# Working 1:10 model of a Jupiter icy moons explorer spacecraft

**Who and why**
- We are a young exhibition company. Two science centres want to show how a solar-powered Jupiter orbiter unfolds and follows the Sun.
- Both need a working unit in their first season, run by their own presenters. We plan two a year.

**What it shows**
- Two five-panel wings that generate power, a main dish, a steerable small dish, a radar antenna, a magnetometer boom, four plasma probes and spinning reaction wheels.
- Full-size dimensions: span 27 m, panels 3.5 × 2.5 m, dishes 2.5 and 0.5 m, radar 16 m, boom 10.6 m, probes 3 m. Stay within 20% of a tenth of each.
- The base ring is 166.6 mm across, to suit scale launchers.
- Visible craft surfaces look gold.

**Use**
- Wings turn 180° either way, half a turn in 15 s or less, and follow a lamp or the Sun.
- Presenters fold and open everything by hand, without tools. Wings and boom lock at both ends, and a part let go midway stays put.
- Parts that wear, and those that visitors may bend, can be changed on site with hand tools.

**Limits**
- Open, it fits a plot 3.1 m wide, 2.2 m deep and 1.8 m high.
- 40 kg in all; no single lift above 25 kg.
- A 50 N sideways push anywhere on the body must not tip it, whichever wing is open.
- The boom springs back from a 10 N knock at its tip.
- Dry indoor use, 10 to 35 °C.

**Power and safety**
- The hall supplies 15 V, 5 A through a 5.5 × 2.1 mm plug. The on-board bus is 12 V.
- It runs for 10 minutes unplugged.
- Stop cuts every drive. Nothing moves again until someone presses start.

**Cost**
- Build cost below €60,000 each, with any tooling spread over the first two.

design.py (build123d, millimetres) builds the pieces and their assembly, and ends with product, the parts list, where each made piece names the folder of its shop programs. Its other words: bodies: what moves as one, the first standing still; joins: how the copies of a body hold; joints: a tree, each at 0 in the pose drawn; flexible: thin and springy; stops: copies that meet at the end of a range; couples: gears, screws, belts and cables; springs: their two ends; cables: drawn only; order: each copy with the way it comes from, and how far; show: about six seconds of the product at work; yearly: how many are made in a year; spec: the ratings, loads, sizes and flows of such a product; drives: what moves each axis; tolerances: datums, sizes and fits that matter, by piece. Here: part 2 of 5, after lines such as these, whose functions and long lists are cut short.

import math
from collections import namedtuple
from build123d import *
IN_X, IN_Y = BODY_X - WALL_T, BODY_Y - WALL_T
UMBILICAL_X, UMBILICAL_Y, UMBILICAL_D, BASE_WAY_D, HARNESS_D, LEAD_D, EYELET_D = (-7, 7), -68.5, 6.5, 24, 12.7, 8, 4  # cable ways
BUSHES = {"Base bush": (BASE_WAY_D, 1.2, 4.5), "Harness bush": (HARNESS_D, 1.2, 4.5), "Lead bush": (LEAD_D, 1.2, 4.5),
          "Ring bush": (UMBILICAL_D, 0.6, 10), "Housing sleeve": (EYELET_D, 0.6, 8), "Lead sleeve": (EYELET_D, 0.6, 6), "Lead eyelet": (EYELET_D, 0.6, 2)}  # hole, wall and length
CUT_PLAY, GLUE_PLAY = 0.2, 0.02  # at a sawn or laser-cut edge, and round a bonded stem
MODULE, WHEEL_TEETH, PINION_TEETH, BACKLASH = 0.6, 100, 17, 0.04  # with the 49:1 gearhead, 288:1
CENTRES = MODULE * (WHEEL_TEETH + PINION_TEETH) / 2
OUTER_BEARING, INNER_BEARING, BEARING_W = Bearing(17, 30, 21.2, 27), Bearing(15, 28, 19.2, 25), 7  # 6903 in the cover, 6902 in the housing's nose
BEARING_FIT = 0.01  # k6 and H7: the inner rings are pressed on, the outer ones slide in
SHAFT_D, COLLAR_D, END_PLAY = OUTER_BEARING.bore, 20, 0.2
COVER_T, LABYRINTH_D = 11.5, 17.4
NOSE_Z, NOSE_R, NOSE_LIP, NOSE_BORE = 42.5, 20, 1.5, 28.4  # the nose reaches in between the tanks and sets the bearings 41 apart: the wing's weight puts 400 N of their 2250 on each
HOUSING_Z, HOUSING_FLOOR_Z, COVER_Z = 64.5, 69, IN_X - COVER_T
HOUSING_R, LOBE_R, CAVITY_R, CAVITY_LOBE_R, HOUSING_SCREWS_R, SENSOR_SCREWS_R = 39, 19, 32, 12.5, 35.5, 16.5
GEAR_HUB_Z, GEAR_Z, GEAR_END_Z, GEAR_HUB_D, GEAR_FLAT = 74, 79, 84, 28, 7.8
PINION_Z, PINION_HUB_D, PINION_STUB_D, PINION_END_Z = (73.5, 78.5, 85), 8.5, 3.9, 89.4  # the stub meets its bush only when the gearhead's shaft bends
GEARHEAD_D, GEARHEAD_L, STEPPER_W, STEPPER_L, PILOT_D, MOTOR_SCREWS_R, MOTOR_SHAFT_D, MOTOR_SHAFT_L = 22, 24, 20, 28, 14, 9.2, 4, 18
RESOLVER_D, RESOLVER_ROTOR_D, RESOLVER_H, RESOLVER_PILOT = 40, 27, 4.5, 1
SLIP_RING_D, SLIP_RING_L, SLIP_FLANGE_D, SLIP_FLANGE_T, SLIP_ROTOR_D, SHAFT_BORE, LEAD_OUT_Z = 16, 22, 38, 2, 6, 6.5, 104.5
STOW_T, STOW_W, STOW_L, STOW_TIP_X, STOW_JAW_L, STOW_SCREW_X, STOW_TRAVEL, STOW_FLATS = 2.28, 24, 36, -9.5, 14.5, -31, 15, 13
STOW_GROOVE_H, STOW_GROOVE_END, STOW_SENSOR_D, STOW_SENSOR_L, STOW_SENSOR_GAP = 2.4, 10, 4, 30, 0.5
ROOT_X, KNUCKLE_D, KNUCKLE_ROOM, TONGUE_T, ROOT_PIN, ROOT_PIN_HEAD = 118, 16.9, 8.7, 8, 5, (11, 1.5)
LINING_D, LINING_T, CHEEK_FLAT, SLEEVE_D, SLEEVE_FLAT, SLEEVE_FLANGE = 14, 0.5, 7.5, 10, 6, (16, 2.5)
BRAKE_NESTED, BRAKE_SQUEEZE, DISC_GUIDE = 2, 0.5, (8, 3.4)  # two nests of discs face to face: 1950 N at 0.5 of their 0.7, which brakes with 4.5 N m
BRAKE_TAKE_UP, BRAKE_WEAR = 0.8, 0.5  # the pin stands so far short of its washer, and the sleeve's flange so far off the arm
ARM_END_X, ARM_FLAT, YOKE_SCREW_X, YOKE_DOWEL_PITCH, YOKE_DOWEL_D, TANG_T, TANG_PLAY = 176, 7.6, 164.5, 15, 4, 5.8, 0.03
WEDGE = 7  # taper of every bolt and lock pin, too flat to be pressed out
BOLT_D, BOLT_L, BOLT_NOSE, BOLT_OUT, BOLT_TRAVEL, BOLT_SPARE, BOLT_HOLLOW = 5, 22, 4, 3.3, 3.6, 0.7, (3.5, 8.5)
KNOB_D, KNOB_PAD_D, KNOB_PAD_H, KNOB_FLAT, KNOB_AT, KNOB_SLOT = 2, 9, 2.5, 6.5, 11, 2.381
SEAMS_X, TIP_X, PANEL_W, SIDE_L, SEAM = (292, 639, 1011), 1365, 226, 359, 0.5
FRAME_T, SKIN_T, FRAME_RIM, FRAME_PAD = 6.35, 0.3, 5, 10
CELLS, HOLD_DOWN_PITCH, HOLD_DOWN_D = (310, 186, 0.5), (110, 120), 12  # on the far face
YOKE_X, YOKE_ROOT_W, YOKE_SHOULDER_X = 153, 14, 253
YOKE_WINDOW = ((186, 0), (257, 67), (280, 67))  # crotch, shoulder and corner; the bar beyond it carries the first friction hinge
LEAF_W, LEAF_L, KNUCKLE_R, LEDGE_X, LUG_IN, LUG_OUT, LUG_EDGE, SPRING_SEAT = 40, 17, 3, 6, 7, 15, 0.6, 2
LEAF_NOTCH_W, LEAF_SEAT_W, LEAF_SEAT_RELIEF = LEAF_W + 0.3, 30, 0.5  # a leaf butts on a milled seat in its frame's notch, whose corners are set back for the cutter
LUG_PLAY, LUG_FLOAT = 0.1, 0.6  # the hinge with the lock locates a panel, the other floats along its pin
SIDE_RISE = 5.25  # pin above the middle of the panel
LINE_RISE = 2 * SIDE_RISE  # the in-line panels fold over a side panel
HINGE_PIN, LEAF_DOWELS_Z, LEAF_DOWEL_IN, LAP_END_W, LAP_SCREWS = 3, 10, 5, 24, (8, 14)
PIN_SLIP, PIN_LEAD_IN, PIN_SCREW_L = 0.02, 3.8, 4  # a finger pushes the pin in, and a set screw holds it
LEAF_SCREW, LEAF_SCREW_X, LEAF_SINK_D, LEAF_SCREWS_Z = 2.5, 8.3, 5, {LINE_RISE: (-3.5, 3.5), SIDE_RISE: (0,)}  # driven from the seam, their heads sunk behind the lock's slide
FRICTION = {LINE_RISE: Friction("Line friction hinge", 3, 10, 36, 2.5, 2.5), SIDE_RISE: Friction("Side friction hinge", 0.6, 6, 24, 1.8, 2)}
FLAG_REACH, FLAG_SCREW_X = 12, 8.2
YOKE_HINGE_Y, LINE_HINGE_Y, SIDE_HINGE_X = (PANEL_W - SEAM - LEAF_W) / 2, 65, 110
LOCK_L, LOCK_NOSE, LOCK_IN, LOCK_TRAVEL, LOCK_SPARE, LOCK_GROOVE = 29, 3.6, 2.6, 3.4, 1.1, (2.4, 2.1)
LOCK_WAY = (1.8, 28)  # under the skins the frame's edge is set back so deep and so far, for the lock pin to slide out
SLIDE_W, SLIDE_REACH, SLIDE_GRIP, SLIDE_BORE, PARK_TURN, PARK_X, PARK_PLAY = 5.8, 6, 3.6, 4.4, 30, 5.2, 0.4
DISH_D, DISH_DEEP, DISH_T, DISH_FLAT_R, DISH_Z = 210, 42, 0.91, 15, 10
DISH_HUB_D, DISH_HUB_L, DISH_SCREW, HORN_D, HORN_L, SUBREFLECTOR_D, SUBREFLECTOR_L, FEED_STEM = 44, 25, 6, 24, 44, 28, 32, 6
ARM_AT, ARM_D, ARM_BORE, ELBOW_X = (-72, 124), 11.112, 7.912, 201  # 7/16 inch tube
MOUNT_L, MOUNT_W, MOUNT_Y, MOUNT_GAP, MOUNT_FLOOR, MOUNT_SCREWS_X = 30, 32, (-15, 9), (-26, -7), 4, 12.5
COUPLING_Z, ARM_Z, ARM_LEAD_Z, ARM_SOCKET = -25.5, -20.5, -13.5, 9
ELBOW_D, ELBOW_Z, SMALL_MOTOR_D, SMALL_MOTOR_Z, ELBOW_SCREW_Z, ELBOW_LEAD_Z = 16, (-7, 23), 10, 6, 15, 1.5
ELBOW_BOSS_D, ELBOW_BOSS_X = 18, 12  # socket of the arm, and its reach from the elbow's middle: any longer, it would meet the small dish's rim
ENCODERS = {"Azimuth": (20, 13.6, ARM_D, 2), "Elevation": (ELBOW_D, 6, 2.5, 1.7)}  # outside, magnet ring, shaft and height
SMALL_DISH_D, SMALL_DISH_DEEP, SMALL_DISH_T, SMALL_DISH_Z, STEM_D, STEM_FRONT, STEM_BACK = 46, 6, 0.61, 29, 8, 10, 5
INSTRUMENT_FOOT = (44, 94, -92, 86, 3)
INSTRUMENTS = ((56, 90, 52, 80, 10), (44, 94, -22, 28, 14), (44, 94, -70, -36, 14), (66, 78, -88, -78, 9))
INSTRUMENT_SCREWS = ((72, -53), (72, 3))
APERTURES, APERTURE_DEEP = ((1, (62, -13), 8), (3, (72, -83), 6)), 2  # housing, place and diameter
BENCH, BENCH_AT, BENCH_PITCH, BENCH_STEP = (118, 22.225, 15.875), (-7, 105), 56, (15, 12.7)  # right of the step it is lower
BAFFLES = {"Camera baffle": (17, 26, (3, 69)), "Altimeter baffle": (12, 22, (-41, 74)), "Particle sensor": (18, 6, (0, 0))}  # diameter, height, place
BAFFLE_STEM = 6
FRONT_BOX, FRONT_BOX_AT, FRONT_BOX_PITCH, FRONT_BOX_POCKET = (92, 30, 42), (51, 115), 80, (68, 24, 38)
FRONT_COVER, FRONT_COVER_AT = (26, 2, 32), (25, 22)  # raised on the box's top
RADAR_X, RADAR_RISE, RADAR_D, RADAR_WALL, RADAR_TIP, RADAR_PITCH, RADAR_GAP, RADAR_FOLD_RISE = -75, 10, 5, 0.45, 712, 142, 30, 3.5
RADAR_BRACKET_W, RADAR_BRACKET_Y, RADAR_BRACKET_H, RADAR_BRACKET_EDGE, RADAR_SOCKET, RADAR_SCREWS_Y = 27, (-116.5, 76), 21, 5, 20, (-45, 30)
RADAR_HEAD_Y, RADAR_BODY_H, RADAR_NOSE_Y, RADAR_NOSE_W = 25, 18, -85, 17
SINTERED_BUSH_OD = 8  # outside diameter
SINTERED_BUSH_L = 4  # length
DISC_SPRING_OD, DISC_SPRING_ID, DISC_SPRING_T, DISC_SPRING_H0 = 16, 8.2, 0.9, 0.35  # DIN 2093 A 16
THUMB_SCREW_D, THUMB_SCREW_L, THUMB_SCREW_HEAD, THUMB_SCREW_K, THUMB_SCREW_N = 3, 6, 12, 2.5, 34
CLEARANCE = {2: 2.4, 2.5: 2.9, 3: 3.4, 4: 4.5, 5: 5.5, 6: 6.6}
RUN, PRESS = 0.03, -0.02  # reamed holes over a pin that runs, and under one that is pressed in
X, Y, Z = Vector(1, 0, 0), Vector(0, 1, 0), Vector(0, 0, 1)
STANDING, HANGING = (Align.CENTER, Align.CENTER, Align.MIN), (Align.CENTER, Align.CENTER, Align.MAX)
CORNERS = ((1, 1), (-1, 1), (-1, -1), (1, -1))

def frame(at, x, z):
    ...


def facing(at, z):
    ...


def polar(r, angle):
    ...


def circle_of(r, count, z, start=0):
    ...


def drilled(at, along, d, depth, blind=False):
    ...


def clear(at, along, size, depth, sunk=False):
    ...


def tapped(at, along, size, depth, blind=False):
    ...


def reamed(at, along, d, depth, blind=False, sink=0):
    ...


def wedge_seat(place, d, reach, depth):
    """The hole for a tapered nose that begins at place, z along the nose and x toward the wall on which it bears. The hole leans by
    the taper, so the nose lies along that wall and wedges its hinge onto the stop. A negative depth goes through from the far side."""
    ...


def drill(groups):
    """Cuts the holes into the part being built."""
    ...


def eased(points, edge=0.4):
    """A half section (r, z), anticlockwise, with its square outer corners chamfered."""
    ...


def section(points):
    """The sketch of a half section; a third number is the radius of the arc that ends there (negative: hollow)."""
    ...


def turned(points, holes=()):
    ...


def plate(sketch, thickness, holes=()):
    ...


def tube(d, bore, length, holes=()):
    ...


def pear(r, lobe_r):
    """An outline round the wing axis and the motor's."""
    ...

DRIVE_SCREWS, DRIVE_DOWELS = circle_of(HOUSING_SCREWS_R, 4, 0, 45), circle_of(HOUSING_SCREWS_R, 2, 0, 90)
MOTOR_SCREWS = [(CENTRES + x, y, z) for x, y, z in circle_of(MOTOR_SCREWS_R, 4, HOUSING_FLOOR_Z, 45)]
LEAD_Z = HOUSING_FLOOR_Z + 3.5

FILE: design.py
HOUSING_HOLES = [tapped([(x, y, COVER_Z) for x, y, _ in DRIVE_SCREWS], -Z, 3, 11, True),
                 reamed([(x, y, COVER_Z) for x, y, _ in DRIVE_DOWELS], -Z, 3 + PRESS, 6, True),
                 clear(MOTOR_SCREWS, -Z, 2, HOUSING_FLOOR_Z - HOUSING_Z),
                 tapped(circle_of(SENSOR_SCREWS_R, 2, HOUSING_FLOOR_Z, 45), -Z, 2, 6.5, True), tapped(circle_of(SENSOR_SCREWS_R, 2, NOSE_Z, 135), Z, 2, 5, True),
                 drilled([(-HOUSING_SCREWS_R, 0, COVER_Z)], -Z, STOW_SENSOR_D + 0.1, COVER_Z - HOUSING_Z),
                 *(drilled([(0, s * HOUSING_R, LEAD_Z)], Y * -s, EYELET_D, 8) for s in (1, -1))]
COVER_HOLES = [clear([(x, y, COVER_Z) for x, y, _ in DRIVE_SCREWS], Z, 3, COVER_T), reamed([(x, y, COVER_Z) for x, y, _ in DRIVE_DOWELS], Z, 3 + RUN, COVER_T),
               reamed([(CENTRES, 0, COVER_Z)], Z, SINTERED_BUSH_OD, SINTERED_BUSH_L, True),  # H7, as the bush comes oversize
               drilled([(-HOUSING_SCREWS_R, 0, COVER_Z)], Z, STOW_SENSOR_D + 0.1, COVER_T)]
SEAT_EDGE, SHAFT_Z = 0.4, NOSE_Z + NOSE_LIP
JOURNAL_D, INNER_JOURNAL_D = OUTER_BEARING.bore + BEARING_FIT, INNER_BEARING.bore + BEARING_FIT
SEAT_D, INNER_SEAT_D = OUTER_BEARING.outside + BEARING_FIT, INNER_BEARING.outside + BEARING_FIT


def make_drive_housing():
    with BuildPart() as housing:
        extrude(Plane.XY.offset(HOUSING_Z) * pear(HOUSING_R, LOBE_R), COVER_Z - HOUSING_Z, dir=Z)
        with Locations((0, 0, NOSE_Z)):
            Cylinder(NOSE_R, HOUSING_Z - NOSE_Z, align=STANDING)
        with Locations((0, 0, HOUSING_FLOOR_Z + RESOLVER_PILOT)):
            Cylinder(CAVITY_R, COVER_Z, align=STANDING, mode=Mode.SUBTRACT)
        with BuildSketch(Plane.XY.offset(HOUSING_FLOOR_Z)):
            Circle(RESOLVER_D / 2 + 0.01)  # centres the resolver
            with Locations((CENTRES, 0)):
                Circle(CAVITY_LOBE_R)
        extrude(amount=COVER_Z - HOUSING_FLOOR_Z, mode=Mode.SUBTRACT)
        with Locations((0, 0, HOUSING_FLOOR_Z)):
            Cone(NOSE_BORE / 2, NOSE_BORE / 2 + SEAT_EDGE, SEAT_EDGE, align=HANGING, mode=Mode.SUBTRACT)
            for d, z in ((NOSE_BORE, SHAFT_Z + BEARING_W), (INNER_SEAT_D, SHAFT_Z), (INNER_BEARING.lip, NOSE_Z)):
                Cylinder(d / 2, HOUSING_FLOOR_Z - z, align=HANGING, mode=Mode.SUBTRACT)
        with Locations((CENTRES, 0, HOUSING_FLOOR_Z)):
            Cylinder(PILOT_D / 2 + 0.01, 10, align=HANGING, mode=Mode.SUBTRACT)
        drill(HOUSING_HOLES)
    return housing.part


def stow_groove_sketch():
    with BuildSketch() as groove:
        with Locations((STOW_GROOVE_END, 0)):
            RectangleRounded(HOUSING_R + 2 * STOW_GROOVE_END, STOW_W + CUT_PLAY, 4.5, align=(Align.MAX, Align.CENTER))
    return groove.sketch


def make_drive_cover():
    with BuildPart() as cover:
        extrude(Plane.XY.offset(COVER_Z) * pear(HOUSING_R, LOBE_R), COVER_T, dir=Z)
        with Locations((0, 0, COVER_Z)):
            Cylinder(SEAT_D / 2, BEARING_W, align=STANDING, mode=Mode.SUBTRACT)
            Cone(SEAT_D / 2 + SEAT_EDGE, SEAT_D / 2, SEAT_EDGE, align=STANDING, mode=Mode.SUBTRACT)
            Cylinder(OUTER_BEARING.lip / 2, BEARING_W + 0.5, align=STANDING, mode=Mode.SUBTRACT)
            Cylinder(LABYRINTH_D / 2, COVER_T, align=STANDING, mode=Mode.SUBTRACT)
        extrude(Plane.XY.offset(IN_X) * stow_groove_sketch(), STOW_GROOVE_H, dir=-Z, mode=Mode.SUBTRACT)  # its walls back the stow bar's jaws
        drill(COVER_HOLES)
    return cover.part


STOW_SENSOR_Z = IN_X - STOW_T - STOW_SENSOR_GAP - STOW_SENSOR_L  # it sees the bar's tail only while the shaft is free
STOW_BAR_HOLES = [tapped([(STOW_SCREW_X, 0, STOW_T)], -Z, THUMB_SCREW_D, STOW_T)]


def stow_bar_sketch():
    jaw = (STOW_FLATS + CUT_PLAY) / 2
    half = [(STOW_TIP_X - STOW_L, STOW_W / 2), (STOW_TIP_X, STOW_W / 2), (STOW_TIP_X, jaw + 1), (STOW_TIP_X - 2, jaw), (STOW_TIP_X - STOW_JAW_L, jaw)]
    with BuildSketch() as bar:
        Polygon(*((x, -y) for x, y in half), *half[::-1], align=None)
    return bar.sketch


def make_stow_bar():
    return plate(stow_bar_sketch(), STOW_T, STOW_BAR_HOLES)


SHAFT_END = ROOT_X + KNUCKLE_D / 2
BOLT_HOLE_R = (BOLT_D + RUN) / 2
SHAFT_BUSH_Z, STOW_FLAT_Z = SHAFT_Z + BUSHES["Lead bush"][2], (IN_X - 3, IN_X + 0.5)
SHAFT = [*eased([(LEAD_D / 2, SHAFT_Z), (INNER_JOURNAL_D / 2, SHAFT_Z), (INNER_JOURNAL_D / 2, SHAFT_Z + BEARING_W), (JOURNAL_D / 2, SHAFT_Z + BEARING_W),
                 (JOURNAL_D / 2, GEAR_END_Z), (COLLAR_D / 2, GEAR_END_Z), (COLLAR_D / 2, COVER_Z - END_PLAY), (JOURNAL_D / 2, COVER_Z - END_PLAY),
                 (JOURNAL_D / 2, COVER_Z + BEARING_W + 0.5), (KNUCKLE_D / 2, STOW_FLAT_Z[1] + 1)]),  # a long lead-in for the bearing
         (KNUCKLE_D / 2, SHAFT_END), (0, SHAFT_END), (0, LEAD_OUT_Z + 2.5), (SHAFT_BORE / 2, LEAD_OUT_Z + 2.5), (SHAFT_BORE / 2, SHAFT_BUSH_Z), (LEAD_D / 2, SHAFT_BUSH_Z)]


def bolt_seat(pivot, out, wall):
    """The hole in a round tongue for a bolt that comes from the side out."""
    return wedge_seat(frame(Vector(pivot) + out * (KNUCKLE_ROOM - BOLT_OUT + BOLT_NOSE), wall, -out), BOLT_D, 1.2, BOLT_TRAVEL)


SHAFT_HOLES = [drilled([(KNUCKLE_D / 2, 0, LEAD_OUT_Z)], -X, EYELET_D, 7), reamed([(0, TONGUE_T / 2, ROOT_X)], -Y, ROOT_PIN + RUN, TONGUE_T),
               bolt_seat((0, 0, ROOT_X), Z, -X), bolt_seat((0, 0, ROOT_X), -X, Z)]  # the bolt holds the root open, and folded


def make_drive_shaft():
    with BuildPart() as shaft:
        revolve(section(SHAFT), Axis.Z)
        with Locations(*((0, s * (TONGUE_T + KNUCKLE_D) / 2, ROOT_X - KNUCKLE_ROOM) for s in (1, -1))):
            Box(20, KNUCKLE_D, 20, align=STANDING, mode=Mode.SUBTRACT)  # leaves the tongue
        with BuildSketch(Plane.XZ):
            with Locations((0, ROOT_X)):
                Rectangle(20, 10, align=(Align.CENTER, Align.MIN))
                Circle(KNUCKLE_D / 2, mode=Mode.SUBTRACT)  # the latch bolt rides on this round
        extrude(amount=TONGUE_T, both=True, mode=Mode.SUBTRACT)
        with Locations((0, GEAR_FLAT + 1, GEAR_HUB_Z)):
            Box(20, 2, GEAR_Z - GEAR_HUB_Z, align=STANDING, mode=Mode.SUBTRACT)
        with Locations(*((0, s * (STOW_FLATS / 2 + 2), STOW_FLAT_Z[0]) for s in (1, -1))):
            Box(20, 4, STOW_FLAT_Z[1] - STOW_FLAT_Z[0], align=STANDING, mode=Mode.SUBTRACT)
        drill(SHAFT_HOLES)
    return shaft.part


def gear_sketch(teeth):
    """Involute teeth of 20 degrees, the first on +x."""
    pitch, pressure = MODULE * teeth / 2, math.radians(20)
    base, tip, root = pitch * math.cos(pressure), pitch + MODULE, pitch - 1.25 * MODULE

    def flank(r, middle, side):
        roll = math.acos(base / max(r, base))
        return polar(r, middle + side * math.degrees((math.pi / 2 - BACKLASH / MODULE) / teeth + math.tan(pressure) - pressure - math.tan(roll) + roll))

    with BuildSketch() as gear:
        radii = (root, (root + pitch) / 2, pitch, pitch + MODULE / 2, tip)
        Polygon(*(flank(r, 360 * k / teeth, side) for k in range(teeth) for side in (-1, 1) for r in (radii if teeth < 30 else radii[::2])[::-side]), align=None)
    return gear.sketch


def gear(blank, teeth, z1, z2, holes):
    with BuildPart() as piece:
        revolve(section(blank), Axis.Z)
        with BuildSketch(Plane.XY.offset(z1)):
            Circle(MODULE * teeth)
            add(gear_sketch(teeth), mode=Mode.SUBTRACT)
        extrude(amount=z2 - z1, mode=Mode.SUBTRACT)
        drill(holes)
    return piece.part


def blank(teeth, hub_d, z0, z1, z2):
    """The outside of a gear's half section, from the hub's end to the teeth's."""
    tip = MODULE * (teeth / 2 + 1)
    return [(hub_d / 2 - 0.3, z0), (hub_d / 2, z0 + 0.3), (hub_d / 2, z1), (tip, z1), (tip, z2)]


GEAR_BORE_R = (JOURNAL_D + RUN) / 2
WING_GEAR = [(GEAR_BORE_R, GEAR_HUB_Z + 0.3), (GEAR_BORE_R + 0.3, GEAR_HUB_Z), *blank(WHEEL_TEETH, GEAR_HUB_D, GEAR_HUB_Z, GEAR_Z, GEAR_END_Z),
             (GEAR_BORE_R + 0.3, GEAR_END_Z), (GEAR_BORE_R, GEAR_END_Z - 0.3)]
WING_GEAR_HOLES = [tapped([(0, GEAR_HUB_D / 2, (GEAR_HUB_Z + GEAR_Z) / 2)], -Y, 3, 6.5), drilled(circle_of(21, 6, GEAR_END_Z), -Z, 10, GEAR_END_Z - GEAR_Z)]
PINION = [(0, PINION_Z[0]), *blank(PINION_TEETH, PINION_HUB_D, *PINION_Z), (PINION_STUB_D / 2, PINION_Z[2]), (PINION_STUB_D / 2, PINION_END_Z - 0.3),
          (PINION_STUB_D / 2 - 0.3, PINION_END_Z), (0, PINION_END_Z)]
PINION_HOLES = [tapped([(PINION_HUB_D / 2, 0, (PINION_Z[0] + PINION_Z[1]) / 2)], -X, 2, 3),
                reamed([(0, 0, PINION_Z[0])], Z, MOTOR_SHAFT_D + 0.02, HOUSING_Z + MOTOR_SHAFT_L + 0.5 - PINION_Z[0], True)]


def make_wing_gear():
    return gear(WING_GEAR, WHEEL_TEETH, GEAR_Z, GEAR_END_Z, WING_GEAR_HOLES)


def make_pinion():
    return gear(PINION, PINION_TEETH, *PINION_Z[1:], PINION_HOLES)


WING_MOTOR_HOLES = [tapped(circle_of(MOTOR_SCREWS_R, 4, 0, 45), -Z, 2, 4.5)]


def make_wing_motor():
    with BuildPart() as motor:
        Cylinder(PILOT_D / 2, 1.5, align=STANDING)
        Cylinder(GEARHEAD_D / 2 + 0.2, GEARHEAD_L, align=HANGING)
        with BuildSketch(Plane.XY.offset(-GEARHEAD_L)):
            RectangleRounded(STEPPER_W, STEPPER_W, 3)
        extrude(amount=-STEPPER_L)
        Cylinder(MOTOR_SHAFT_D / 2 + 0.05, 12, mode=Mode.SUBTRACT)
        drill(WING_MOTOR_HOLES)
    return motor.part


def make_d_shaft(d, length):
    """A geared motor's output, with a flat toward +x."""
    with BuildPart() as shaft:
        with Locations((0, 0, -5)):
            Cylinder(d / 2, length + 5, align=STANDING)
        with Locations((d - 0.5, 0, 2)):
            Box(d, d, length, align=STANDING, mode=Mode.SUBTRACT)
    return shaft.part


RESOLVER_HOLES = [clear(circle_of(SENSOR_SCREWS_R, 2, RESOLVER_H, 45), -Z, 2, RESOLVER_H)]
SLIP_RING_HOLES = [clear(circle_of(SENSOR_SCREWS_R, 2, -SLIP_FLANGE_T, 135), Z, 2, SLIP_FLANGE_T)]


def make_resolver_stator():
    return tube(RESOLVER_D, RESOLVER_ROTOR_D + 0.6, RESOLVER_H, RESOLVER_HOLES)


def make_resolver_rotor():
    r, top = JOURNAL_D / 2 + GLUE_PLAY, GEAR_HUB_Z - HOUSING_FLOOR_Z
    return turned([(r, 0.5), (RESOLVER_ROTOR_D / 2, 0.5), (RESOLVER_ROTOR_D / 2, top), (r, top)])


def make_slip_ring_case():
    r = SLIP_ROTOR_D / 2 + 0.05
    return turned([(0, -SLIP_RING_L), (SLIP_RING_D / 2, -SLIP_RING_L), (SLIP_RING_D / 2, -SLIP_FLANGE_T), (SLIP_FLANGE_D / 2, -SLIP_FLANGE_T), (SLIP_FLANGE_D / 2, 0), (r, 0), (r, -6), (0, -6)], SLIP_RING_HOLES)


def make_slip_ring_rotor():
    """A rubber bush in the shaft's end drives it, and lets it be drawn out."""
    return turned([(0, -5.5), (SLIP_ROTOR_D / 2, -5.5), (SLIP_ROTOR_D / 2, 9), (0, 9)])


def make_bearing_ring(bore, outside):
    return turned(eased([(bore / 2, 0), (outside / 2, 0), (outside / 2, BEARING_W), (bore / 2, BEARING_W)], 0.3))


# ---------------------------------------------------------------- Root hinge, yoke and panels

ARM_Z0, ARM_SLOT_Z, BOLT_BORE_L = ROOT_X - KNUCKLE_ROOM, ROOT_X + KNUCKLE_ROOM, BOLT_L - BOLT_OUT + BOLT_TRAVEL + 0.2
KNOB_RUN = BOLT_TRAVEL + BOLT_SPARE - (KNOB_SLOT - KNOB_D)
KNOB_MIDDLE = KNOB_AT - BOLT_OUT + (BOLT_TRAVEL - BOLT_SPARE) / 2
KNOB_FLAT_L, CHEEK_FLAT_L = 15, 12
ARM_SLOT = (-TONGUE_T / 2 - LINING_T, (TONGUE_T + LUG_PLAY) / 2)
YOKE_DOWELS_X = [YOKE_SCREW_X + s * YOKE_DOWEL_PITCH / 2 for s in (-1, 1)]
ROOT_ARM = [(0, ARM_Z0), (KNUCKLE_D / 2, ARM_Z0), (KNUCKLE_D / 2, ARM_END_X - 1), (KNUCKLE_D / 2 - 1, ARM_END_X), (0, ARM_END_X)]
ROOT_ARM_HOLES = [reamed([(0, KNUCKLE_D / 2, ROOT_X)], -Y, ROOT_PIN + RUN, KNUCKLE_D), reamed([(0, KNUCKLE_D / 2, ROOT_X)], -Y, SLEEVE_D + RUN, KNUCKLE_D / 2 - 3),
                  reamed([(0, 0, ARM_SLOT_Z)], Z, 2 * BOLT_HOLE_R, BOLT_BORE_L, True), reamed([(ARM_FLAT, 0, z) for z in YOKE_DOWELS_X], -X, YOKE_DOWEL_D + PRESS, ARM_FLAT + KNUCKLE_D / 2),
                  clear([(ARM_FLAT, 0, YOKE_SCREW_X)], -X, 4, ARM_FLAT), tapped([(-KNUCKLE_D / 2, 0, YOKE_SCREW_X)], X, 4, 6)]
YOKE_SLIT = (-FRAME_T / 2 - TANG_PLAY, TANG_T - FRAME_T / 2 + TANG_PLAY)  # the screw draws it shut; the dowels carry the wing's moment


def make_root_arm():
    with BuildPart() as arm:
        revolve(section(ROOT_ARM), Axis.Z)
        with Locations((0, sum(ARM_SLOT) / 2, ARM_SLOT_Z)):
            Box(20, ARM_SLOT[1] - ARM_SLOT[0], 20, align=HANGING, mode=Mode.SUBTRACT)
        with Locations((0, -CHEEK_FLAT - 2, ROOT_X), (0, SLEEVE_FLAT + 2, ROOT_X)):
            Box(20, 4, CHEEK_FLAT_L, mode=Mode.SUBTRACT)  # for the washer, and for the sleeve, which the ends of its flat keep from turning
        with Locations((KNOB_FLAT + 2, 0, ARM_SLOT_Z + KNOB_MIDDLE)):
            Box(4, 20, KNOB_FLAT_L, mode=Mode.SUBTRACT)
        with BuildSketch(Plane.XZ):
            with Locations((0, ROOT_X)):
                Rectangle(10, 10, align=Align.MAX)
                Circle(KNUCKLE_ROOM, mode=Mode.SUBTRACT)  # one corner is round to fold, the other square to stop
        extrude(amount=10, both=True, mode=Mode.SUBTRACT)
        with Locations((sum(YOKE_SLIT) / 2, 0, YOKE_X)):
            Box(YOKE_SLIT[1] - YOKE_SLIT[0], 20, 30, align=STANDING, mode=Mode.SUBTRACT)
        with Locations((ARM_FLAT + 1, 0, YOKE_X)):
            Box(2, 20, 30, align=STANDING, mode=Mode.SUBTRACT)
        with BuildSketch(Plane.YZ):
            with Locations((0, ARM_SLOT_Z + KNOB_MIDDLE)):
                SlotCenterToCenter(KNOB_RUN, KNOB_SLOT, rotation=90)
        extrude(amount=10, mode=Mode.SUBTRACT)
        drill(ROOT_ARM_HOLES)
    return arm.part


SLEEVE_Z = (TONGUE_T / 2, SLEEVE_FLAT + BRAKE_WEAR, SLEEVE_FLAT + BRAKE_WEAR + SLEEVE_FLANGE[1])  # from the middle of the tongue, like the pin's lengths
SLEEVE_KEY = CHEEK_FLAT_L - LUG_PLAY
SLEEVE = eased([((ROOT_PIN + RUN) / 2, SLEEVE_Z[0]), (SLEEVE_D / 2, SLEEVE_Z[0]), (SLEEVE_D / 2, SLEEVE_Z[1]), (SLEEVE_FLANGE[0] / 2, SLEEVE_Z[1]),
                (SLEEVE_FLANGE[0] / 2, SLEEVE_Z[2]), ((ROOT_PIN + RUN) / 2, SLEEVE_Z[2])], 0.2)
DISC_CONE = DISC_SPRING_H0 - BRAKE_SQUEEZE / 2
DISC_NEST = BRAKE_NESTED * DISC_SPRING_T + DISC_CONE
PIVOT_END, PIVOT_HEAD_Z = BRAKE_TAKE_UP - CHEEK_FLAT, SLEEVE_Z[2] + 2 * DISC_NEST
PIVOT = eased([(0, PIVOT_END), (ROOT_PIN / 2, PIVOT_END), (ROOT_PIN / 2, PIVOT_HEAD_Z - DISC_GUIDE[1]), (DISC_GUIDE[0] / 2, PIVOT_HEAD_Z - DISC_GUIDE[1]), (DISC_GUIDE[0] / 2, PIVOT_HEAD_Z),
               (ROOT_PIN_HEAD[0] / 2, PIVOT_HEAD_Z), (ROOT_PIN_HEAD[0] / 2, PIVOT_HEAD_Z + ROOT_PIN_HEAD[1]), (0, PIVOT_HEAD_Z + ROOT_PIN_HEAD[1])], 0.3)
PIVOT_HOLES = [tapped([(0, 0, PIVOT_END)], Z, 3, 9, True)]


def make_root_pin():
    """Its screw never draws it home, and so sets the brake: one turn squeezes the discs, which press the tongue between sleeve and lining.
    It is turned until the hinge slips at 4.5 N m, and again as the lining wears."""
    return turned(PIVOT, PIVOT_HOLES)


def make_brake_sleeve():
    with BuildPart() as sleeve:
        revolve(section(SLEEVE), Axis.Z)
        Box(SLEEVE_KEY, 2 * SLEEVE_FLANGE[0], 2 * SLEEVE_Z[2], align=STANDING, mode=Mode.INTERSECT)
    return sleeve.part


TAPER = math.tan(math.radians(WEDGE))
BOLT = [(0, 0), (BOLT_D / 2 - BOLT_NOSE * TAPER - 0.3, 0), (BOLT_D / 2 - (BOLT_NOSE - 0.3) * TAPER, 0.3), (BOLT_D / 2, BOLT_NOSE), (BOLT_D / 2, BOLT_L - 0.3), (BOLT_D / 2 - 0.3, BOLT_L),
        (BOLT_HOLLOW[0] / 2, BOLT_L), (BOLT_HOLLOW[0] / 2, BOLT_L - BOLT_HOLLOW[1]), (0, BOLT_L - BOLT_HOLLOW[1])]
BOLT_HOLES = [reamed([(BOLT_D / 2, 0, KNOB_AT)], -X, KNOB_D + PRESS, BOLT_D)]
KNOB = eased([(0, 0.1 - BOLT_D / 2), (KNOB_D / 2, 0.1 - BOLT_D / 2), (KNOB_D / 2, KNOB_FLAT + 0.1), (KNOB_PAD_D / 2, KNOB_FLAT + 0.1), (KNOB_PAD_D / 2, KNOB_FLAT + KNOB_PAD_H), (0, KNOB_FLAT + KNOB_PAD_H)], 0.3)
BOLT_SPRING = dict(wire=0.4, outer=3.3, active_coils=16, free_length=19, fitted_length=13.3)  # 3.3 N at rest
LOCK_SPRING = dict(wire=0.4, outer=4.2, active_coils=9, free_length=17, fitted_length=2 * LUG_IN - LOCK_SPARE - SLIDE_GRIP)  # 3.4 N at rest


def make_latch_bolt():
    return turned(BOLT, BOLT_HOLES)


def make_latch_knob():
    return turned(KNOB)


def make_coil_spring(spring):
    return tube(spring["outer"], spring["outer"] - 2 * spring["wire"], spring["fitted_length"])


def make_bolt_spring():
    return make_coil_spring(BOLT_SPRING)


def make_lock_spring():
    return make_coil_spring(LOCK_SPRING)


def flag_screws(rise, side):
    """Where the screws of a friction hinge stand along its pin: the fork's side (1) has the two outer flags, the tongue's the middle one."""
    return [s * FRICTION[rise].length * (2 + side) / 8 for s in (1, -1)]


LAP_TOP = LINE_RISE - SPRING_SEAT
LAP_HOLES = clear([(-1.5 * LEAF_L + a * LAP_SCREWS[0] / 2, LAP_TOP, b * LAP_SCREWS[1] / 2) for a, b in CORNERS], -Y, 3, LAP_TOP - FRAME_T / 2)
YOKE_HOLES = [clear([(YOKE_SCREW_X, 0, TANG_T)], -Z, 4, TANG_T), reamed([(x, 0, TANG_T) for x in YOKE_DOWELS_X], -Z, YOKE_DOWEL_D + PRESS, TANG_T),
              tapped([(SEAMS_X[0] + x, s * YOKE_HINGE_Y + z, FRAME_T) for s in (1, -1) for x, _, z in LAP_HOLES.at], -Z, 3, FRAME_T),
              tapped([(SEAMS_X[0] - FLAG_SCREW_X, y, FRAME_T) for y in flag_screws(LINE_RISE, -1)], -Z, FRICTION[LINE_RISE].screw, FRAME_T)]


def yoke_sketch():
    tip, edge = SEAMS_X[0] - LEAF_L, YOKE_HINGE_Y + LEAF_W / 2
    bar = edge - LEAF_W - 0.3
    half = [(YOKE_X, YOKE_ROOT_W / 2), (YOKE_SHOULDER_X, edge), (tip, edge), (tip, bar), (SEAMS_X[0] - SEAM / 2, bar)]
    with BuildSketch() as window:
        Polygon(*((x, -y) for x, y in YOKE_WINDOW), *YOKE_WINDOW[:0:-1], align=None)
        fillet(window.vertices(), 3)
    with BuildSketch() as yoke:
        Polygon(*((x, -y) for x, y in half), *half[::-1], align=None)
        add(window.sketch, mode=Mode.SUBTRACT)
    return yoke.sketch


def make_yoke():
    with BuildPart() as yoke:
        extrude(yoke_sketch(), FRAME_T, dir=Z)
        with Locations((ARM_END_X + 1, 0, TANG_T)):
            Box(40, 100, 1, align=(Align.MAX, Align.CENTER, Align.MIN), mode=Mode.SUBTRACT)  # the tang is milled to fit the root arm's slit
        drill(YOKE_HOLES)
    return yoke.part


def sector_r(rise):
    return rise + FRAME_T / 2


def sector_room(rise):
    return math.hypot(sector_r(rise), LEDGE_X) + 0.3


# A hinged edge of a panel: its middle, the way into the panel, the way from there to the hinge that locks, its pin's rise, and 1 for forks or -1 for tongues
HingedEdge = namedtuple("HingedEdge", "at inward out rise side")


def line_edge(length, end, side, y=LINE_HINGE_Y):
    return HingedEdge(X * (end * length / 2), X * -end, Y * y, LINE_RISE, side)


def side_edge(edge, side):
    return HingedEdge(Y * (edge * PANEL_W / 2), Y * -edge, X * SIDE_HINGE_X, SIDE_RISE, side)


INNER_L, CENTRE_L, OUTER_L = SEAMS_X[1] - SEAMS_X[0], SEAMS_X[2] - SEAMS_X[1], TIP_X - SEAMS_X[2]
PANELS = {"Inner": (INNER_L, [line_edge(INNER_L, -1, 1, YOKE_HINGE_Y), line_edge(INNER_L, 1, -1)]), "Outer": (OUTER_L, [line_edge(OUTER_L, -1, -1)]),
          "Centre": (CENTRE_L, [line_edge(CENTRE_L, -1, 1), line_edge(CENTRE_L, 1, 1), side_edge(1, -1), side_edge(-1, -1)]), "Side": (SIDE_L, [side_edge(-1, 1)])}


def frame_holes(kind):
    """Behind each leaf the frame has a pad for its screws, a dowel and a diamond pin, and in the middle of each hinged edge one for the friction hinge's screws."""
    holes = []
    for at, n, out, rise, side in PANELS[kind][1]:
        along, backs = out.normalized(), [at + out * s + n * LEAF_L + Z * FRAME_T / 2 for s in (1, -1)]
        holes += [tapped([back + along * z for back in backs for z in LEAF_SCREWS_Z[rise]], n, LEAF_SCREW, FRAME_PAD),
                  reamed([back + along * s * LEAF_DOWELS_Z for back in backs for s in (1, -1)], n, 3 + RUN, FRAME_PAD),
                  tapped([at + n * FLAG_SCREW_X + along * z + Z * FRAME_T for z in flag_screws(rise, side)], -Z, FRICTION[rise].screw, FRAME_T)]
    return holes


def panel_sketch(kind, inset, pad, flag_room):
    """A panel's outline, drawn in by inset, with a notch pad deeper than each leaf and, unless flag_room is 0, one round each friction hinge."""
    length, edges = PANELS[kind]
    with BuildSketch() as panel:
        Rectangle(length - SEAM - 2 * inset, PANEL_W - SEAM - 2 * inset)
        for at, n, out, rise, _ in edges:
            with Locations(*(frame(at + out * s, n, Z) for s in (1, -1))):
                Rectangle(2 * (LEAF_L + pad), LEAF_NOTCH_W + 2 * inset, mode=Mode.SUBTRACT)
            if flag_room:
                with Locations(frame(at, n, Z)):
                    Rectangle(2 * (FLAG_REACH + flag_room), FRICTION[rise].length + 2 * flag_room, mode=Mode.SUBTRACT)
    return panel.sketch


def lock_ways(kind):
    """Where a frame's edge is set back: beside each tongue that has a lock."""
    return [frame(at + out + out.normalized() * LOCK_WAY[1], n, Z) for at, n, out, _, side in PANELS[kind][1] if side < 0]


def leaf_seats(kind):
    """The middle of each face on which a leaf butts, with x into the panel."""
    return [frame(at + out * s + n * LEAF_L, n, Z) for at, n, out, _, _ in PANELS[kind][1] for s in (1, -1)]


def core_sketch(kind, play=0):
    rim = FRAME_RIM + play
    with BuildSketch() as core:
        add(panel_sketch(kind, rim, FRAME_PAD + play, rim))
        for place in lock_ways(kind):
            with Locations(place):
                Rectangle(2 * (LOCK_WAY[0] + rim), LEAF_W + 2 * rim, mode=Mode.SUBTRACT)
    return core.sketch

def frame_sketch(kind):
    with BuildSketch() as rim:
        add(panel_sketch(kind, 0, 0, 0))
        add(core_sketch(kind), mode=Mode.SUBTRACT)
        with Locations(*leaf_seats(kind)):
            Rectangle(2 * LEAF_SEAT_RELIEF, LEAF_NOTCH_W, mode=Mode.SUBTRACT)
            Rectangle(LEAF_SEAT_RELIEF, LEAF_SEAT_W, align=(Align.MIN, Align.CENTER))
        for place in lock_ways(kind):
            with Locations(place):
                Rectangle(2 * LOCK_WAY[0], LEAF_W, mode=Mode.SUBTRACT)
        for at, n, _, rise, _ in PANELS[kind][1]:
            if rise == SIDE_RISE:
                with Locations(frame(at, n, Z)):
                    Rectangle(FRICTION[rise].d, FRICTION[rise].length + 0.6, mode=Mode.SUBTRACT)  # this barrel dips into the seam
    return rim.sketch


def skin_sketch(kind):
    """It leaves every leaf and flag free, so that they can be unscrewed."""
    return panel_sketch(kind, 0, 0, 0.3)


def make_panel_frame(kind):
    return plate(frame_sketch(kind), FRAME_T, frame_holes(kind))


def make_panel_skin(kind):
    return plate(skin_sketch(kind), SKIN_T)


def make_panel_core(kind):
    """Honeycomb, drawn without its cells."""
    return plate(core_sketch(kind, 0.3), FRAME_T)


def make_cell_laminate():
    with BuildPart() as cells:
        with BuildSketch():
            Rectangle(*CELLS[:2])
            with GridLocations(*HOLD_DOWN_PITCH, 3, 2):
                Circle(HOLD_DOWN_D / 2, mode=Mode.SUBTRACT)  # hold-down points stay bare
        extrude(amount=CELLS[2])
    return cells.part


LOCK_TIP = LUG_OUT + LUG_PLAY + LOCK_IN
SLIDE_Z = (LOCK_TRAVEL - LUG_IN, LUG_IN - LOCK_SPARE)
PARK_Z = (-LUG_IN, SLIDE_Z[1] - LOCK_TRAVEL + PARK_PLAY)


def leaf_holes(rise, side):
    """The sinks of a leaf's screws, their holes, and those of its dowels."""
    return [drilled([(side * KNUCKLE_R, 0, z) for z in LEAF_SCREWS_Z[rise]], X * side, LEAF_SINK_D, LEAF_SCREW_X - KNUCKLE_R),
            clear([(side * LEAF_L, 0, z) for z in LEAF_SCREWS_Z[rise]], X * -side, LEAF_SCREW, LEAF_L - LEAF_SCREW_X),
            reamed([(side * LEAF_L, 0, s * LEAF_DOWELS_Z) for s in (1, -1)], X * -side, 3 + PRESS, LEAF_DOWEL_IN, True)]


def pin_screw_holes(rise):
    """The set screw of the hinge pin goes in from the foot of a fork's plain lug."""
    z, top = -(LUG_OUT + LUG_FLOAT + LEAF_W / 2) / 2, rise - HINGE_PIN / 2 - PIN_SCREW_L
    return [drilled([(0, -FRAME_T / 2, z)], Y, CLEARANCE[2], top + FRAME_T / 2, True), tapped([(0, top, z)], Y, 2, PIN_SCREW_L + 0.5)]


def fork_holes(rise, locking):
    """A fork that locks has two seats for the lock pin in its sector: one holds the hinge open, the other folded."""
    seats = [wedge_seat(frame((0, y, LOCK_TIP - LOCK_NOSE), -X, Z), HINGE_PIN, 6.2, -5.7) for y in (0, 2 * rise) if locking]
    eyes = [reamed([(0, rise, s * LEAF_W / 2)], Z * -s, HINGE_PIN + PIN_SLIP, LEAF_W / 2 - LUG_OUT, sink=PIN_LEAD_IN) for s in (1, -1)]
    return [*leaf_holes(rise, 1), *eyes, *pin_screw_holes(rise), *seats]


def tongue_holes(rise, lapped):
    return [*([LAP_HOLES] if lapped else leaf_holes(rise, -1)), reamed([(0, y, -LUG_OUT) for y in (0, rise)], Z, HINGE_PIN + RUN, 2 * LUG_OUT)]


def add_leaf(rise, side, lugs_z, lug_w):
    """Adds a leaf's body on that side of the seam and its lugs to the part being built. Lug ends stop it open, ledges folded."""
    with BuildSketch() as body:
        Polygon(*((side * x, y) for x, y in ((KNUCKLE_R, -FRAME_T / 2), (LEAF_L, -FRAME_T / 2), (LEAF_L, FRAME_T / 2), (LEDGE_X, FRAME_T / 2), (LEDGE_X, rise), (KNUCKLE_R, rise))[::side]), align=None)
    extrude(body.sketch, LEAF_W / 2, both=True)
    with Locations((0, rise - SPRING_SEAT + 5, 0)):
        Box(2 * LEDGE_X, 10, 2 * LUG_IN, mode=Mode.SUBTRACT)  # seat of the spring's leg
    with BuildSketch(*(Plane.XY.offset(z) for z in lugs_z)) as lugs:
        with Locations((0, -FRAME_T / 2)):
            Rectangle(2 * KNUCKLE_R, rise + FRAME_T / 2, align=(Align.CENTER, Align.MIN))
        with Locations((0, rise)):
            Circle(KNUCKLE_R)
    extrude(lugs.sketch, lug_w)


def hinge_fork(rise, locking):
    """It lies on +x with its lugs outside. The lock pin rides on the sector's face all the way from one seat to the other."""
    gap = LUG_OUT + (LUG_PLAY if locking else LUG_FLOAT)
    with BuildPart() as leaf:
        add_leaf(rise, 1, [-LEAF_W / 2] if locking else [-LEAF_W / 2, gap], LEAF_W / 2 - gap)
        if locking:
            with BuildSketch(Plane.XY.offset(gap)):
                with Locations((0, rise)):
                    Circle(sector_r(rise))
                    Rectangle(sector_r(rise), 2 * sector_r(rise), align=(Align.MIN, Align.CENTER), mode=Mode.SUBTRACT)
                    Rectangle(LEDGE_X, 2 * sector_r(rise), align=(Align.MIN, Align.CENTER))
            extrude(amount=LEAF_W / 2 - gap)
        drill(fork_holes(rise, locking))
    return leaf.part


def lap_outline():
    half = [(KNUCKLE_R, LEAF_W / 2), (-LEAF_L, LEAF_W / 2), (-2 * LEAF_L, LAP_END_W / 2)]
    return [*half, *((x, -z) for x, z in half[::-1])]


def hinge_tongue(rise, lapped=False):
    """It lies on -x with its lugs inside. The yoke's laps over the yoke's far face, and shifts on its screws to line up with its fork."""
    with BuildPart() as leaf:
        add_leaf(rise, -1, [-LUG_OUT, LUG_IN], LUG_OUT - LUG_IN)
        if lapped:
            with BuildSketch(Plane.XZ.offset(-LAP_TOP)):
                Polygon(*((min(x, -LEDGE_X), z) for x, z in lap_outline()), align=None)
            extrude(amount=LAP_TOP - FRAME_T / 2)
        with Locations((0, 0, LUG_OUT)):
            Box(2 * sector_room(rise), 4 * rise, LEAF_W / 2, align=STANDING, mode=Mode.SUBTRACT)
        with Locations((0, 0, PARK_Z[0])):
            Box(2 * PARK_X, 4 * rise, PARK_Z[1] - PARK_Z[0], align=STANDING, mode=Mode.SUBTRACT)  # pulled back and tipped into this notch, the slide stays open
        with Locations(*(Pos(KNUCKLE_R, 0, s * LUG_OUT) * Rot(0, 45, 0) for s in (1, -1))):
            Box(LUG_EDGE * math.sqrt(2), 4 * rise, LUG_EDGE * math.sqrt(2), mode=Mode.SUBTRACT)  # lead-in
        drill(tongue_holes(rise, lapped))
    return leaf.part


def make_line_fork():
    return hinge_fork(LINE_RISE, True)


def make_floating_line_fork():
    return hinge_fork(LINE_RISE, False)


def make_side_fork():
    return hinge_fork(SIDE_RISE, True)


def make_floating_side_fork():
    return hinge_fork(SIDE_RISE, False)


def make_line_tongue():
    return hinge_tongue(LINE_RISE)


def make_yoke_tongue():
    return hinge_tongue(LINE_RISE, lapped=True)


def make_side_tongue():
    return hinge_tongue(SIDE_RISE)


def flag_holes(rise, side):
    unit = FRICTION[rise]
    return clear([(side * FLAG_SCREW_X, FRAME_T / 2 + unit.flag, z) for z in flag_screws(rise, side)], -Y, unit.screw, unit.flag, True)


def make_friction_half(rise, side):
    """A bought friction hinge in the axes of the leaves: the middle flag's barrel (-1) grips the shaft that joins the two outer flags (1)."""
    unit = FRICTION[rise]
    r, quarter = unit.d / 2, unit.length / 4
    starts, width = ((-2 * quarter, quarter + LUG_PLAY), quarter - LUG_PLAY) if side > 0 else ((-quarter,), 2 * quarter)
    with BuildPart() as half:
        with BuildSketch(*(Plane.XY.offset(z) for z in starts)):
            with Locations((0, rise)):
                Circle(r)
            with Locations((side * (FLAG_REACH + SEAM) / 2, (FRAME_T + unit.flag) / 2)):
                Rectangle(FLAG_REACH - SEAM, unit.flag)
            with Locations((side * (r + SEAM) / 2, (FRAME_T / 2 + rise) / 2)):
                Rectangle(r - SEAM, rise - FRAME_T / 2)
        extrude(amount=width)
        with Locations((0, rise, 0)):
            Cylinder(r / 2 + 0.02 * (side < 0), unit.length, mode=Mode.ADD if side > 0 else Mode.SUBTRACT)
        drill([flag_holes(rise, side)])
    return half.part


SLIDE_SCREW_Z = SLIDE_Z[1] - SLIDE_GRIP / 2
LOCK_GROOVE_Z = [SLIDE_SCREW_Z + s * LOCK_GROOVE[1] / 2 for s in (-1, 1)]
LOCK_TAPER = [(HINGE_PIN / 2, LOCK_TIP - LOCK_NOSE), (HINGE_PIN / 2 - LOCK_NOSE * TAPER, LOCK_TIP)]
LOCK_PIN = [(0, LOCK_TIP - LOCK_L), (HINGE_PIN / 2, LOCK_TIP - LOCK_L), (HINGE_PIN / 2, LOCK_GROOVE_Z[0]), *((LOCK_GROOVE[0] / 2, z) for z in LOCK_GROOVE_Z),
            (HINGE_PIN / 2, LOCK_GROOVE_Z[1]), *LOCK_TAPER, (0, LOCK_TIP)]
SLIDE_HOLES = [drilled([(0, 0, SLIDE_Z[0])], Z, SLIDE_BORE, SLIDE_Z[1] - SLIDE_Z[0] - SLIDE_GRIP), reamed([(0, 0, SLIDE_Z[1])], -Z, HINGE_PIN + RUN, SLIDE_GRIP),
               tapped([(0, -SLIDE_REACH, SLIDE_SCREW_Z)], Y, 2, SLIDE_REACH - 1)]


def make_lock_pin():
    """Its nose wedges the hinge onto its stop, with travel to spare for wear; the slide's set screw stands in its groove."""
    return turned(LOCK_PIN)


def slide_sketch():
    with BuildSketch() as slide:
        Circle(SLIDE_W / 2)
        Rectangle(SLIDE_W, SLIDE_REACH, align=(Align.CENTER, Align.MAX))
    return slide.sketch


def make_lock_slide():
    """Thumb grip of the lock pin, on the face that the hinge leaves open when it folds."""
    with BuildPart() as slide:
        extrude(Plane.XY.offset(SLIDE_Z[0]) * slide_sketch(), SLIDE_Z[1] - SLIDE_Z[0], dir=Z)
        drill(SLIDE_HOLES)
    return slide.part


HINGE_WIRE, HINGE_COIL_D, HINGE_COIL_L = 0.8, 5.2, 12.8  # 15 coils: 69 N mm folded, 19 N mm open


def make_torsion_spring(tips):
    with BuildPart() as spring:
        Cylinder((HINGE_COIL_D + HINGE_WIRE) / 2, HINGE_COIL_L)
        Cylinder((HINGE_COIL_D - HINGE_WIRE) / 2, HINGE_COIL_L, mode=Mode.SUBTRACT)
        for tip in map(Vector, tips):
            root = Vector(math.copysign(HINGE_COIL_D / 2 + 0.1, tip.X), 0, tip.Z)
            with Locations(facing(root, tip - root)):
                Cylinder(0.48 * HINGE_WIRE, (tip - root).length, align=STANDING)
    return spring.part


PANEL_SPRING_TIPS = ((-5.8, 0.32 - SPRING_SEAT, 5.8), (5.8, 0.32 - SPRING_SEAT, -5.8))

# ---------------------------------------------------------------- Dishes


def dish_curve(d, deep, flat_r):
    """Ends and control point of a paraboloid's section, outside its flat middle."""
    rate = deep / ((d / 2) ** 2 - flat_r ** 2)
    return Vector(flat_r, 0), Vector((flat_r + d / 2) / 2, rate * flat_r * (d / 2 - flat_r)), Vector(d / 2, deep)


def dish(d, deep, flat_r, thickness, hole):
    a, b, c = dish_curve(d, deep, flat_r)
    n0, n1 = ((q - p).normalized().cross(Z) for p, q in ((a, b), (b, c)))
    back = a - Y * thickness, b + (n0 + n1) * (thickness / (1 + n0.dot(n1))), c + n1 * thickness
    with BuildPart() as piece:
        with BuildSketch(Plane.XZ):
            with BuildLine():
                Bezier(a, b, c)
                Line(c, back[2])
                Bezier(*back[::-1])
                Polyline(back[0], (hole / 2, -thickness), (hole / 2, 0), a)
            make_face()
        revolve(axis=Axis.Z)
    return piece.part


MAIN_DISH = (DISH_D, DISH_DEEP, DISH_FLAT_R, DISH_T, CLEARANCE[DISH_SCREW])
SMALL_DISH = (SMALL_DISH_D, SMALL_DISH_DEEP, STEM_D / 2 + 1, SMALL_DISH_T, CLEARANCE[3])


def make_main_dish():
    return dish(*MAIN_DISH)


def make_small_dish():
    return dish(*SMALL_DISH)


DISH_HUB = eased([(CLEARANCE[DISH_SCREW] / 2, 0), (DISH_HUB_D / 2, 0), (DISH_HUB_D / 2, 4), (DISH_FLAT_R - 1, DISH_HUB_L - 3), (DISH_FLAT_R - 1, DISH_HUB_L), (CLEARANCE[DISH_SCREW] / 2, DISH_HUB_L)])
HORN = eased([(0, 0), (HORN_D / 2, 0), (HORN_D / 2, 16), (8, HORN_L - 8), (8, HORN_L), (0, HORN_L)])
HORN_HOLES = [tapped([(0, 0, 0)], Z, DISH_SCREW, 13, True), reamed([(0, 0, HORN_L)], -Z, FEED_STEM, 9, True)]
SUBREFLECTOR = eased([(0, -8), (FEED_STEM / 2 - GLUE_PLAY, -8), (FEED_STEM / 2 - GLUE_PLAY, 0), (4.5, 0), (4.5, 10), (SUBREFLECTOR_D / 2, 17), (SUBREFLECTOR_D / 2, 20), (3, SUBREFLECTOR_L), (0, SUBREFLECTOR_L)])


def make_dish_hub():
    return turned(DISH_HUB)


def make_feed_horn():
    return turned(HORN, HORN_HOLES)


def make_subreflector():
    return turned(SUBREFLECTOR)


ARM_MOTOR_D, ARM_MOTOR_L, ARM_MOTOR_EARS, ARM_MOTOR_SHAFT = 15, 22, 10.5, 3
MOUNT_HOLES = [drilled([(0, 0, 0)], -Z, 11.2, -MOUNT_GAP[1]), tapped([(s * MOUNT_SCREWS_X, 0, 0) for s in (1, -1)], -Z, 3, -MOUNT_GAP[1]),
               drilled([(0, 0, -MOUNT_L)], Z, 6, MOUNT_L + MOUNT_GAP[0]), tapped([(s * ARM_MOTOR_EARS, 0, -MOUNT_L) for s in (1, -1)], Z, 2, MOUNT_L + MOUNT_GAP[0])]
ARM_MOTOR_HOLES = [clear([(s * ARM_MOTOR_EARS, 0, -1) for s in (1, -1)], Z, 2, 1)]


def make_arm_mount():
    """Bearing of the small dish's arm and seat of its motor."""
    with BuildPart() as mount:
        with Locations((0, sum(MOUNT_Y) / 2, 0)):
            Box(MOUNT_W, MOUNT_Y[1] - MOUNT_Y[0], MOUNT_L, align=HANGING)
        with Locations((0, MOUNT_Y[0] + MOUNT_FLOOR + 15, MOUNT_GAP[1])):
            Box(MOUNT_W, 30, MOUNT_GAP[1] - MOUNT_GAP[0], align=HANGING, mode=Mode.SUBTRACT)
        drill(MOUNT_HOLES)
    return mount.part


def make_arm_motor():
    with BuildPart() as motor:
        Cylinder(ARM_MOTOR_D / 2, ARM_MOTOR_L, align=HANGING)
        with BuildSketch():
            SlotCenterToCenter(2 * ARM_MOTOR_EARS, 6)
        extrude(amount=-1)
        Cylinder(2.95, 1.5, align=STANDING)
        Cylinder(ARM_MOTOR_SHAFT / 2 + 0.05, 12, mode=Mode.SUBTRACT)
        drill(ARM_MOTOR_HOLES)
    return motor.part


COUPLING = eased([(ARM_MOTOR_SHAFT / 2 + 0.01, COUPLING_Z), (5.4, COUPLING_Z), (5.4, ARM_Z), (ARM_BORE / 2 - 0.08, ARM_Z), (ARM_BORE / 2 - 0.08, ARM_Z + 4), (ARM_MOTOR_SHAFT / 2 + 0.01, ARM_Z + 4)], 0.3)
COUPLING_HOLES = [tapped([(5.4, 0, (COUPLING_Z + ARM_Z) / 2)], -X, 2.5, 4.6)]
ARM_L = ELBOW_X - (ELBOW_BOSS_X - ARM_SOCKET) - IN_X - ARM_Z
ARM_HOLES = [drilled([(0, ARM_D / 2, ARM_LEAD_Z - ARM_Z)], -Y, EYELET_D, 3)]
ELBOW = eased([(0, ELBOW_Z[0]), (ELBOW_D / 2, ELBOW_Z[0]), (ELBOW_D / 2, ELBOW_Z[1]), (SMALL_MOTOR_D / 2 + 0.05, ELBOW_Z[1]), (SMALL_MOTOR_D / 2 + 0.05, SMALL_MOTOR_Z),
               (4, SMALL_MOTOR_Z), (4, -3), (0, -3)])
ELBOW_HOLES = [drilled([(-ELBOW_BOSS_X, 0, 0)], X, 11.2, ARM_SOCKET, True), drilled([(0, ELBOW_D / 2, ELBOW_LEAD_Z)], -Y, EYELET_D, 5),
               tapped([(*polar(ELBOW_D / 2, 45), ELBOW_SCREW_Z)], -Vector(polar(1, 45)), 2, 3.5),
               tapped([(3.5 - ELBOW_BOSS_X, -ELBOW_BOSS_D / 2, 0)], Y, 2, 3.5)]
STEM = eased([(0, -STEM_BACK), (STEM_D / 2, -STEM_BACK), (STEM_D / 2, STEM_FRONT), (0, STEM_FRONT)])
STEM_HOLES = [reamed([(0, STEM_D / 2, 0)], -Y, 2.52, STEM_D), tapped([(0, 0, -STEM_BACK)], Z, 3, STEM_BACK + STEM_FRONT)]


def make_arm_coupling():
    return turned(COUPLING, COUPLING_HOLES)


def make_dish_arm():
    return tube(ARM_D, ARM_BORE, ARM_L, ARM_HOLES)


def make_dish_elbow():
    """A set screw in its boss holds the arm, which can so be changed."""
    with BuildPart() as elbow:
        revolve(section(ELBOW), Axis.Z)
        with Locations(Pos(-ELBOW_BOSS_X, 0, 0) * Rot(0, 90, 0)):
            Cylinder(ELBOW_BOSS_D / 2, ELBOW_BOSS_X - SMALL_MOTOR_D / 2 - 0.1, align=STANDING)  # ends short of the motor's bore
        drill(ELBOW_HOLES)
    return elbow.part


def make_elbow_motor():
    return turned([(0, SMALL_MOTOR_Z), (SMALL_MOTOR_D / 2, SMALL_MOTOR_Z), (SMALL_MOTOR_D / 2, ELBOW_Z[1]), (1.3, ELBOW_Z[1]), (1.3, ELBOW_Z[1] - 6), (0, ELBOW_Z[1] - 6)])


def make_encoder_stator(name):
    outside, ring, _, height = ENCODERS[name]
    return tube(outside, ring + 0.4, height)


def make_encoder_rotor(name):
    _, ring, shaft, height = ENCODERS[name]
    return tube(ring, shaft + 2 * GLUE_PLAY, height - 0.3)


def make_dish_stem():
    return turned(STEM, STEM_HOLES)


# ---------------------------------------------------------------- Instruments
# Cameras, radar, probes, radio dipoles and both dishes are shapes without electronics or leads

INSTRUMENT_HOLES = [tapped([(x, y, 0) for x, y in INSTRUMENT_SCREWS], Z, 3, 7, True)]
APERTURE_HOLES = [drilled([(*at, INSTRUMENTS[k][4])], -Z, d, APERTURE_DEEP) for k, at, d in APERTURES]


def make_instrument_block():
    with BuildPart() as block:
        for x0, x1, y0, y1, height in (INSTRUMENT_FOOT, *INSTRUMENTS):
            with Locations((x0, y0, 0)):
                Box(x1 - x0, y1 - y0, height, align=Align.MIN)
        drill([*INSTRUMENT_HOLES, *APERTURE_HOLES])
    return block.part


BENCH_HOLES = [tapped([(s * BENCH_PITCH / 2, 0, 0) for s in (1, -1)], Z, 3, 7, True)]


def make_optical_bench():
    with BuildPart() as bench:
        Box(*BENCH, align=STANDING)
        with Locations((BENCH_STEP[0], 0, BENCH_STEP[1])):
            Box(*BENCH, align=(Align.MIN, Align.CENTER, Align.MIN), mode=Mode.SUBTRACT)
        drill(BENCH_HOLES)
    return bench.part


def baffle_section(name):
    d, height, _ = BAFFLES[name]
    stem, floor = BAFFLE_STEM / 2 - GLUE_PLAY, max(height - 14, 3.5)
    return eased([(0, -3), (stem, -3), (stem, 0), (d / 2, 0), (d / 2, height), (d / 2 - 1.5, height), (d / 2 - 1.5, floor), (0, floor)], 0.3)


def make_baffle(name):
    return turned(baffle_section(name))


FRONT_BOX_HOLES = [tapped([(s * FRONT_BOX_PITCH / 2, 0, 0) for s in (1, -1)], Z, 3, 8, True)]
FRONT_BOX_CORNER = 6


def make_front_box():
    with BuildPart() as box:
        Box(*FRONT_BOX, align=STANDING)
        with Locations((FRONT_COVER_AT[0], (FRONT_BOX[1] + FRONT_COVER[1]) / 2, FRONT_COVER_AT[1])):
            Box(*FRONT_COVER)
        with BuildSketch():
            RectangleRounded(*FRONT_BOX_POCKET[:2], FRONT_BOX_CORNER)
        extrude(amount=FRONT_BOX_POCKET[2], mode=Mode.SUBTRACT)
        drill(FRONT_BOX_HOLES)
    return box.part


RADAR_CLAMPS = {end: tapped([(0, y, top)], -Z, 3, top - RADAR_RISE) for end, y, top in
                (("Fore", RADAR_BRACKET_Y[0] + RADAR_SOCKET / 2, RADAR_BODY_H), ("Aft", RADAR_BRACKET_Y[1] - RADAR_SOCKET / 2, RADAR_BRACKET_H))}  # for the arms' set screws
RADAR_HOLES = [*(drilled([(0, y, RADAR_RISE)], n, RADAR_D + 0.1, RADAR_SOCKET, True) for y, n in zip(RADAR_BRACKET_Y, (Y, -Y))),
               tapped([(0, y, 0) for y in RADAR_SCREWS_Y], Z, 3, 8, True), *RADAR_CLAMPS.values()]
RADAR_FOLDS = [RADAR_TIP - k * RADAR_PITCH for k in (3, 2, 1)]
RADAR_ROOTS = {"Fore": -RADAR_BRACKET_Y[0] - RADAR_SOCKET, "Aft": RADAR_BRACKET_Y[1] - RADAR_SOCKET}
RADAR_TUBES = {**{f"{end} radar root": RADAR_FOLDS[0] - RADAR_GAP / 2 - root for end, root in RADAR_ROOTS.items()}, "Radar segment": RADAR_PITCH - RADAR_GAP, "Radar tip": RADAR_PITCH - RADAR_GAP / 2}


def radar_bracket_sketch():
    half = [(RADAR_NOSE_W / 2, RADAR_BRACKET_Y[0]), (RADAR_BRACKET_W / 2, RADAR_NOSE_Y), (RADAR_BRACKET_W / 2, RADAR_BRACKET_Y[1])]
    with BuildSketch() as outline:
        Polygon(*half, *((-x, y) for x, y in half[::-1]), align=None)
    return outline.sketch


def make_radar_bracket():
    with BuildPart() as bracket:
        extrude(radar_bracket_sketch(), RADAR_BRACKET_H, dir=Z)
        chamfer(bracket.edges().group_by(Axis.Z)[-1], RADAR_BRACKET_EDGE)
        with Locations((0, RADAR_HEAD_Y, RADAR_BODY_H)):
            Box(2 * RADAR_BRACKET_W, -2 * RADAR_BRACKET_Y[0], RADAR_BRACKET_H, align=(Align.CENTER, Align.MAX, Align.MIN), mode=Mode.SUBTRACT)  # leaves the head
        drill(RADAR_HOLES)
    return bracket.part


def make_radar_tube(name):
    return tube(RADAR_D, RADAR_D - 2 * RADAR_WALL, RADAR_TUBES[name])


def make_radar_plug():
    """Bonded in an arm's root, it backs the thin tube under the set screw."""
    return tube(RADAR_D - 2 * RADAR_WALL - 2 * GLUE_PLAY, 0, RADAR_SOCKET)
